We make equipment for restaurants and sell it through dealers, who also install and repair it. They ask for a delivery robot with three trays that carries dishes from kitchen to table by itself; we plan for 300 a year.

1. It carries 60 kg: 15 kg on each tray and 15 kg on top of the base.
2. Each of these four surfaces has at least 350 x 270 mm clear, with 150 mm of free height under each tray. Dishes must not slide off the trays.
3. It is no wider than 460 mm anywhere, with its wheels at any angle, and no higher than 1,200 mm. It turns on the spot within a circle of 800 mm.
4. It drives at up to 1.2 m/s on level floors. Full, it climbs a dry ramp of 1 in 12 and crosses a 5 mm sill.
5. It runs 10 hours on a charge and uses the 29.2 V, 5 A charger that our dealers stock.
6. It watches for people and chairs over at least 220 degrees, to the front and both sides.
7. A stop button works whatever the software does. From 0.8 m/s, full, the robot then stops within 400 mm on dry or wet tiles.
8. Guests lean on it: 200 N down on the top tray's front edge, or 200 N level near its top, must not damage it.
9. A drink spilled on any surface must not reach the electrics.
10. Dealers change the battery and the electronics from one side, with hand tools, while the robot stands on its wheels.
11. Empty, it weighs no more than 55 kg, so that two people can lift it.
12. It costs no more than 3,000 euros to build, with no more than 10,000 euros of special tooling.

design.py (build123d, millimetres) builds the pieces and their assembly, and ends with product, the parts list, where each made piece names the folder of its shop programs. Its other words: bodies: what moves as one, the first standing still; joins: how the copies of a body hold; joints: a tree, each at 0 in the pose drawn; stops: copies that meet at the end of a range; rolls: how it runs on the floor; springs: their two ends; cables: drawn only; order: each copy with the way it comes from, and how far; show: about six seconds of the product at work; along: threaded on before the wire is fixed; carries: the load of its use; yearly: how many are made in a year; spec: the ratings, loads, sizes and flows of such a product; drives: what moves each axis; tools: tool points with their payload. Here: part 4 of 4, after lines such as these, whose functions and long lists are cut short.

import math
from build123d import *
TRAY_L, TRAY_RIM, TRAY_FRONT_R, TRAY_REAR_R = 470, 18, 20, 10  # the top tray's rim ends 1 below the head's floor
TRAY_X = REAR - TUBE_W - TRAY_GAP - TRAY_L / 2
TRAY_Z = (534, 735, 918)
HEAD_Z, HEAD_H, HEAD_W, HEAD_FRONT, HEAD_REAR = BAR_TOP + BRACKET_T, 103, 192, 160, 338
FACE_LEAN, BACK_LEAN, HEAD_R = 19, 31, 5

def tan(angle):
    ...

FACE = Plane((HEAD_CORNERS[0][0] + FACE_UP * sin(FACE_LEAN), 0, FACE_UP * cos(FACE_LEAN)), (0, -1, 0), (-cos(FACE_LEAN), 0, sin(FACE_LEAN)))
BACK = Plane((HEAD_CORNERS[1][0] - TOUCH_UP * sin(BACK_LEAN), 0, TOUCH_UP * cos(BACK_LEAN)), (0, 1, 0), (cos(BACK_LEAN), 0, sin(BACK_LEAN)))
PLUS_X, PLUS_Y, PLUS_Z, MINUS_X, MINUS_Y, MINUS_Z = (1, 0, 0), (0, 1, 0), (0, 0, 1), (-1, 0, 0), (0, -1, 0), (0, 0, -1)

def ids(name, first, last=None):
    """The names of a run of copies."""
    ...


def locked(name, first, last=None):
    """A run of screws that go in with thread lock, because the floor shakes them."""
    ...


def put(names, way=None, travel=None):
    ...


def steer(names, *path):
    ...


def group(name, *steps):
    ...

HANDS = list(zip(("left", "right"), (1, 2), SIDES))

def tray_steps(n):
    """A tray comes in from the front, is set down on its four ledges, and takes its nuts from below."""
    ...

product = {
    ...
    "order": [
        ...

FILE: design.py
        group("head", put("Head hood-1"), steer(ids("Clinch nut M4", 7, 10), (0, 0, 3), (0, 200, 0)), put("Left cheek-1", MINUS_Y, 20), put("Right cheek-1", PLUS_Y, 20),
              put("Ceiling camera-1", PLUS_Z, 20), put("Camera housing-1", PLUS_Z, 50), put(ids("Camera screw", 1, 5), MINUS_Z, 120), put("Camera window-1", PLUS_Z, 10),
              steer("Face display-1", FACE.z_dir * -3, (42, 0, 0), (0, 0, -120)), steer("Touch screen-1", BACK.z_dir * -3, (-42, 0, 0), (0, 0, -120)), put("Face panel-1", FACE.z_dir, 40),
              put(["Emergency stop body-1", "Emergency stop head-1"], PLUS_Y, 30), steer("Emergency stop nut-1", (0, -12, 0), (0, 0, -90)), steer("Emergency stop contacts-1", (0, -5, 0), (0, 0, -90)),
              put("@head floor", MINUS_Z, 40), put(ids("Hood screw", 1, 4), MINUS_Z, 20)),
        *[group(f"foot {k}", put(f"Shell foot-{k}"), put(f"Clinch nut M5-{k + 10}", PLUS_Z, 40)) for k in (1, 2, 3, 4)],
        *[group(f"{hand} side", put(f"{hand.title()} side panel-1"), put(f"Backing strip-{n}", (0, -side, 0), 30), put(ids("Clinch nut M4", 3 * n - 2, 3 * n), MINUS_X, 520)) for hand, n, side in HANDS],
        group("rack", put("Deck-1"), put("Column-1", PLUS_Z, 20), put("Cross bar-1", PLUS_Z, 20), put(ids("Head stub", 1, 2), PLUS_Z, 40), put(ids("Top tray tab", 1, 2), PLUS_Z, 40)),
        group("body", put("Slot floor-1"), put("Slot wall-1", PLUS_Z, 20), put("Brow panel-1", PLUS_Z, 20), put("Nose panel-1", MINUS_X, 40),
              put("@left side", MINUS_Y, 40), put("@right side", PLUS_Y, 40), *[put(f"@foot {k}", MINUS_Z, 100) for k in (1, 2, 3, 4)], put("@rack", PLUS_Z, 20),
              steer("Front window-1", (5, 0, 0), (0, 0, -60)), put(ids("Rivet nut M4", 11, 12), PLUS_X, 80), put(ids("Cable bush", 1, 2), PLUS_Z, 40), put(ids("Cable bush", 3, 4), MINUS_Z, 290),
              put(ids("Frame seal", 1, 6) + ids("Frame spacer", 1, 6), PLUS_Z, 600), steer("@left frame", (0, 0, 2), (0, -60, 0)), steer("@right frame", (0, 0, 2), (0, 60, 0)), put(locked("Frame bolt", 1, 6), MINUS_Z, 270),
              put(locked("Lug screw", 5, 6), PLUS_X, 80), *[step for n in (3, 2, 1) for step in tray_steps(n)],
              put("@head", PLUS_Z, 70), steer(locked("Head screw", 1, 4), (0, 0, -60), (100, 0, 0))),
        put("@body", PLUS_Z, 170),
        *[step for k in (1, 2, 3, 4) for step in (group(f"shell screw {k}", put(locked("Shell screw", k)), put(f"Shell washer-{k}", PLUS_Z, 15)), put(f"@shell screw {k}", MINUS_Z, 180))],
        group("electronics", put("Upper plate-1"), put(ids("Standoff", 1, 8), MINUS_Z, 60), put(ids("Edge clip", 1, 2), MINUS_Y, 40), put(ids("Edge clip", 3, 4), PLUS_Y, 40),
              put(["Navigation computer-1", "Servo driver-1", "Contactor-1", "Brake relay-1", "Minus terminal block-1", "Supply socket-1", "Brake socket-1"], PLUS_Z, 20), put(locked("Unit screw", 1, 18), MINUS_Z, 60),
              put(["Power board-1", "Control board-1"], PLUS_Z, 60), put(ids("Board screw", 1, 8), PLUS_Z, 60)),
        # The electronics and the battery go in from the rear, as they do in service, with the body in its place
        steer("@electronics", (60, 0, 0), (0, 0, 3), (420, 0, 0)), steer(ids("Thumb screw", 1, 2), (0, 0, 20), (130, 0, 0)),
        group("rear panel", put("Rear panel-1"), put(ids("Clinch nut M4", 11, 12), MINUS_X, 10),
              put(["Main breaker-1", "Charge socket-1", "Brake release body-1"], MINUS_X, 80), put([f"Fan {part}-1" for part in ("frame", "rotor", "leads")], MINUS_X, 80),
              put(["Panel nut-1", "Socket nut-1", "Antenna-1", "Charge fuse-1", "Board fuse-1", *ids("Fan screw", 1, 4)], PLUS_X, 70), put([*ids("Panel nut", 2, 4), *ids("Fan nut", 1, 4)], MINUS_X, 60),
              put("Socket cap-1", PLUS_X, 40), put("Brake release plate-1", PLUS_X, 40), put(ids("Release screw", 1, 4), PLUS_X, 40), put("Brake release knob-1", PLUS_X, 40)),
        steer(["Supply plug-1", "Brake plug-1"], (0, 0, 15), (150, 0, 0)), steer("@rear panel", (0, 0, -9), (150, 0, 0)), put(ids("Panel screw", 1, 6), PLUS_X, 100), put("Battery-1", PLUS_X, 460),
        group("hatch", put("Battery hatch-1"), put("Battery pusher-1", MINUS_X, 20), put("Battery pad-2", MINUS_X, 20)), put("@hatch", PLUS_X, 160), put(ids("Hatch screw", 1, 4), PLUS_X, 100),
    ],
    "show": [
        {"move": {"lidar": 720, "rear left swivel": 180, "rear right swivel": -180, "roll": 60}, "seconds": 0.8},
        {"move": {"lidar": 2520, "roll": 840}, "seconds": 1.8},
        {"move": {"lidar": 2880}, "seconds": 0.5},
        {"move": {"lidar": 3600, "roll": 780, "rear left swivel": 0, "rear right swivel": 0, "front left swivel": 180, "front right swivel": -180}, "seconds": 0.9},
        {"move": {"lidar": 5400, "roll": 0}, "seconds": 2},
    ],
    "spec": {"size": [None, 359, 1088], "grams": 45000, "volts": 25.6, "watts": 50, "run_hours": 10,
             # a hand leans on the top tray's front edge, and pushes the robot by the top of its head
             "loads": [{"on": "Tray rim-3", "newtons": 200, "way": MINUS_Z, "at": [TRAY_X - TRAY_L / 2, 0, TRAY_Z[2] + TRAY_RIM]},
                       {"on": "Head hood-1", "newtons": 200, "way": MINUS_X, "at": [HEAD_REAR - (HEAD_H - HEAD_R) * tan(BACK_LEAN), 0, HEAD_Z + HEAD_H - HEAD_R]}]},
}
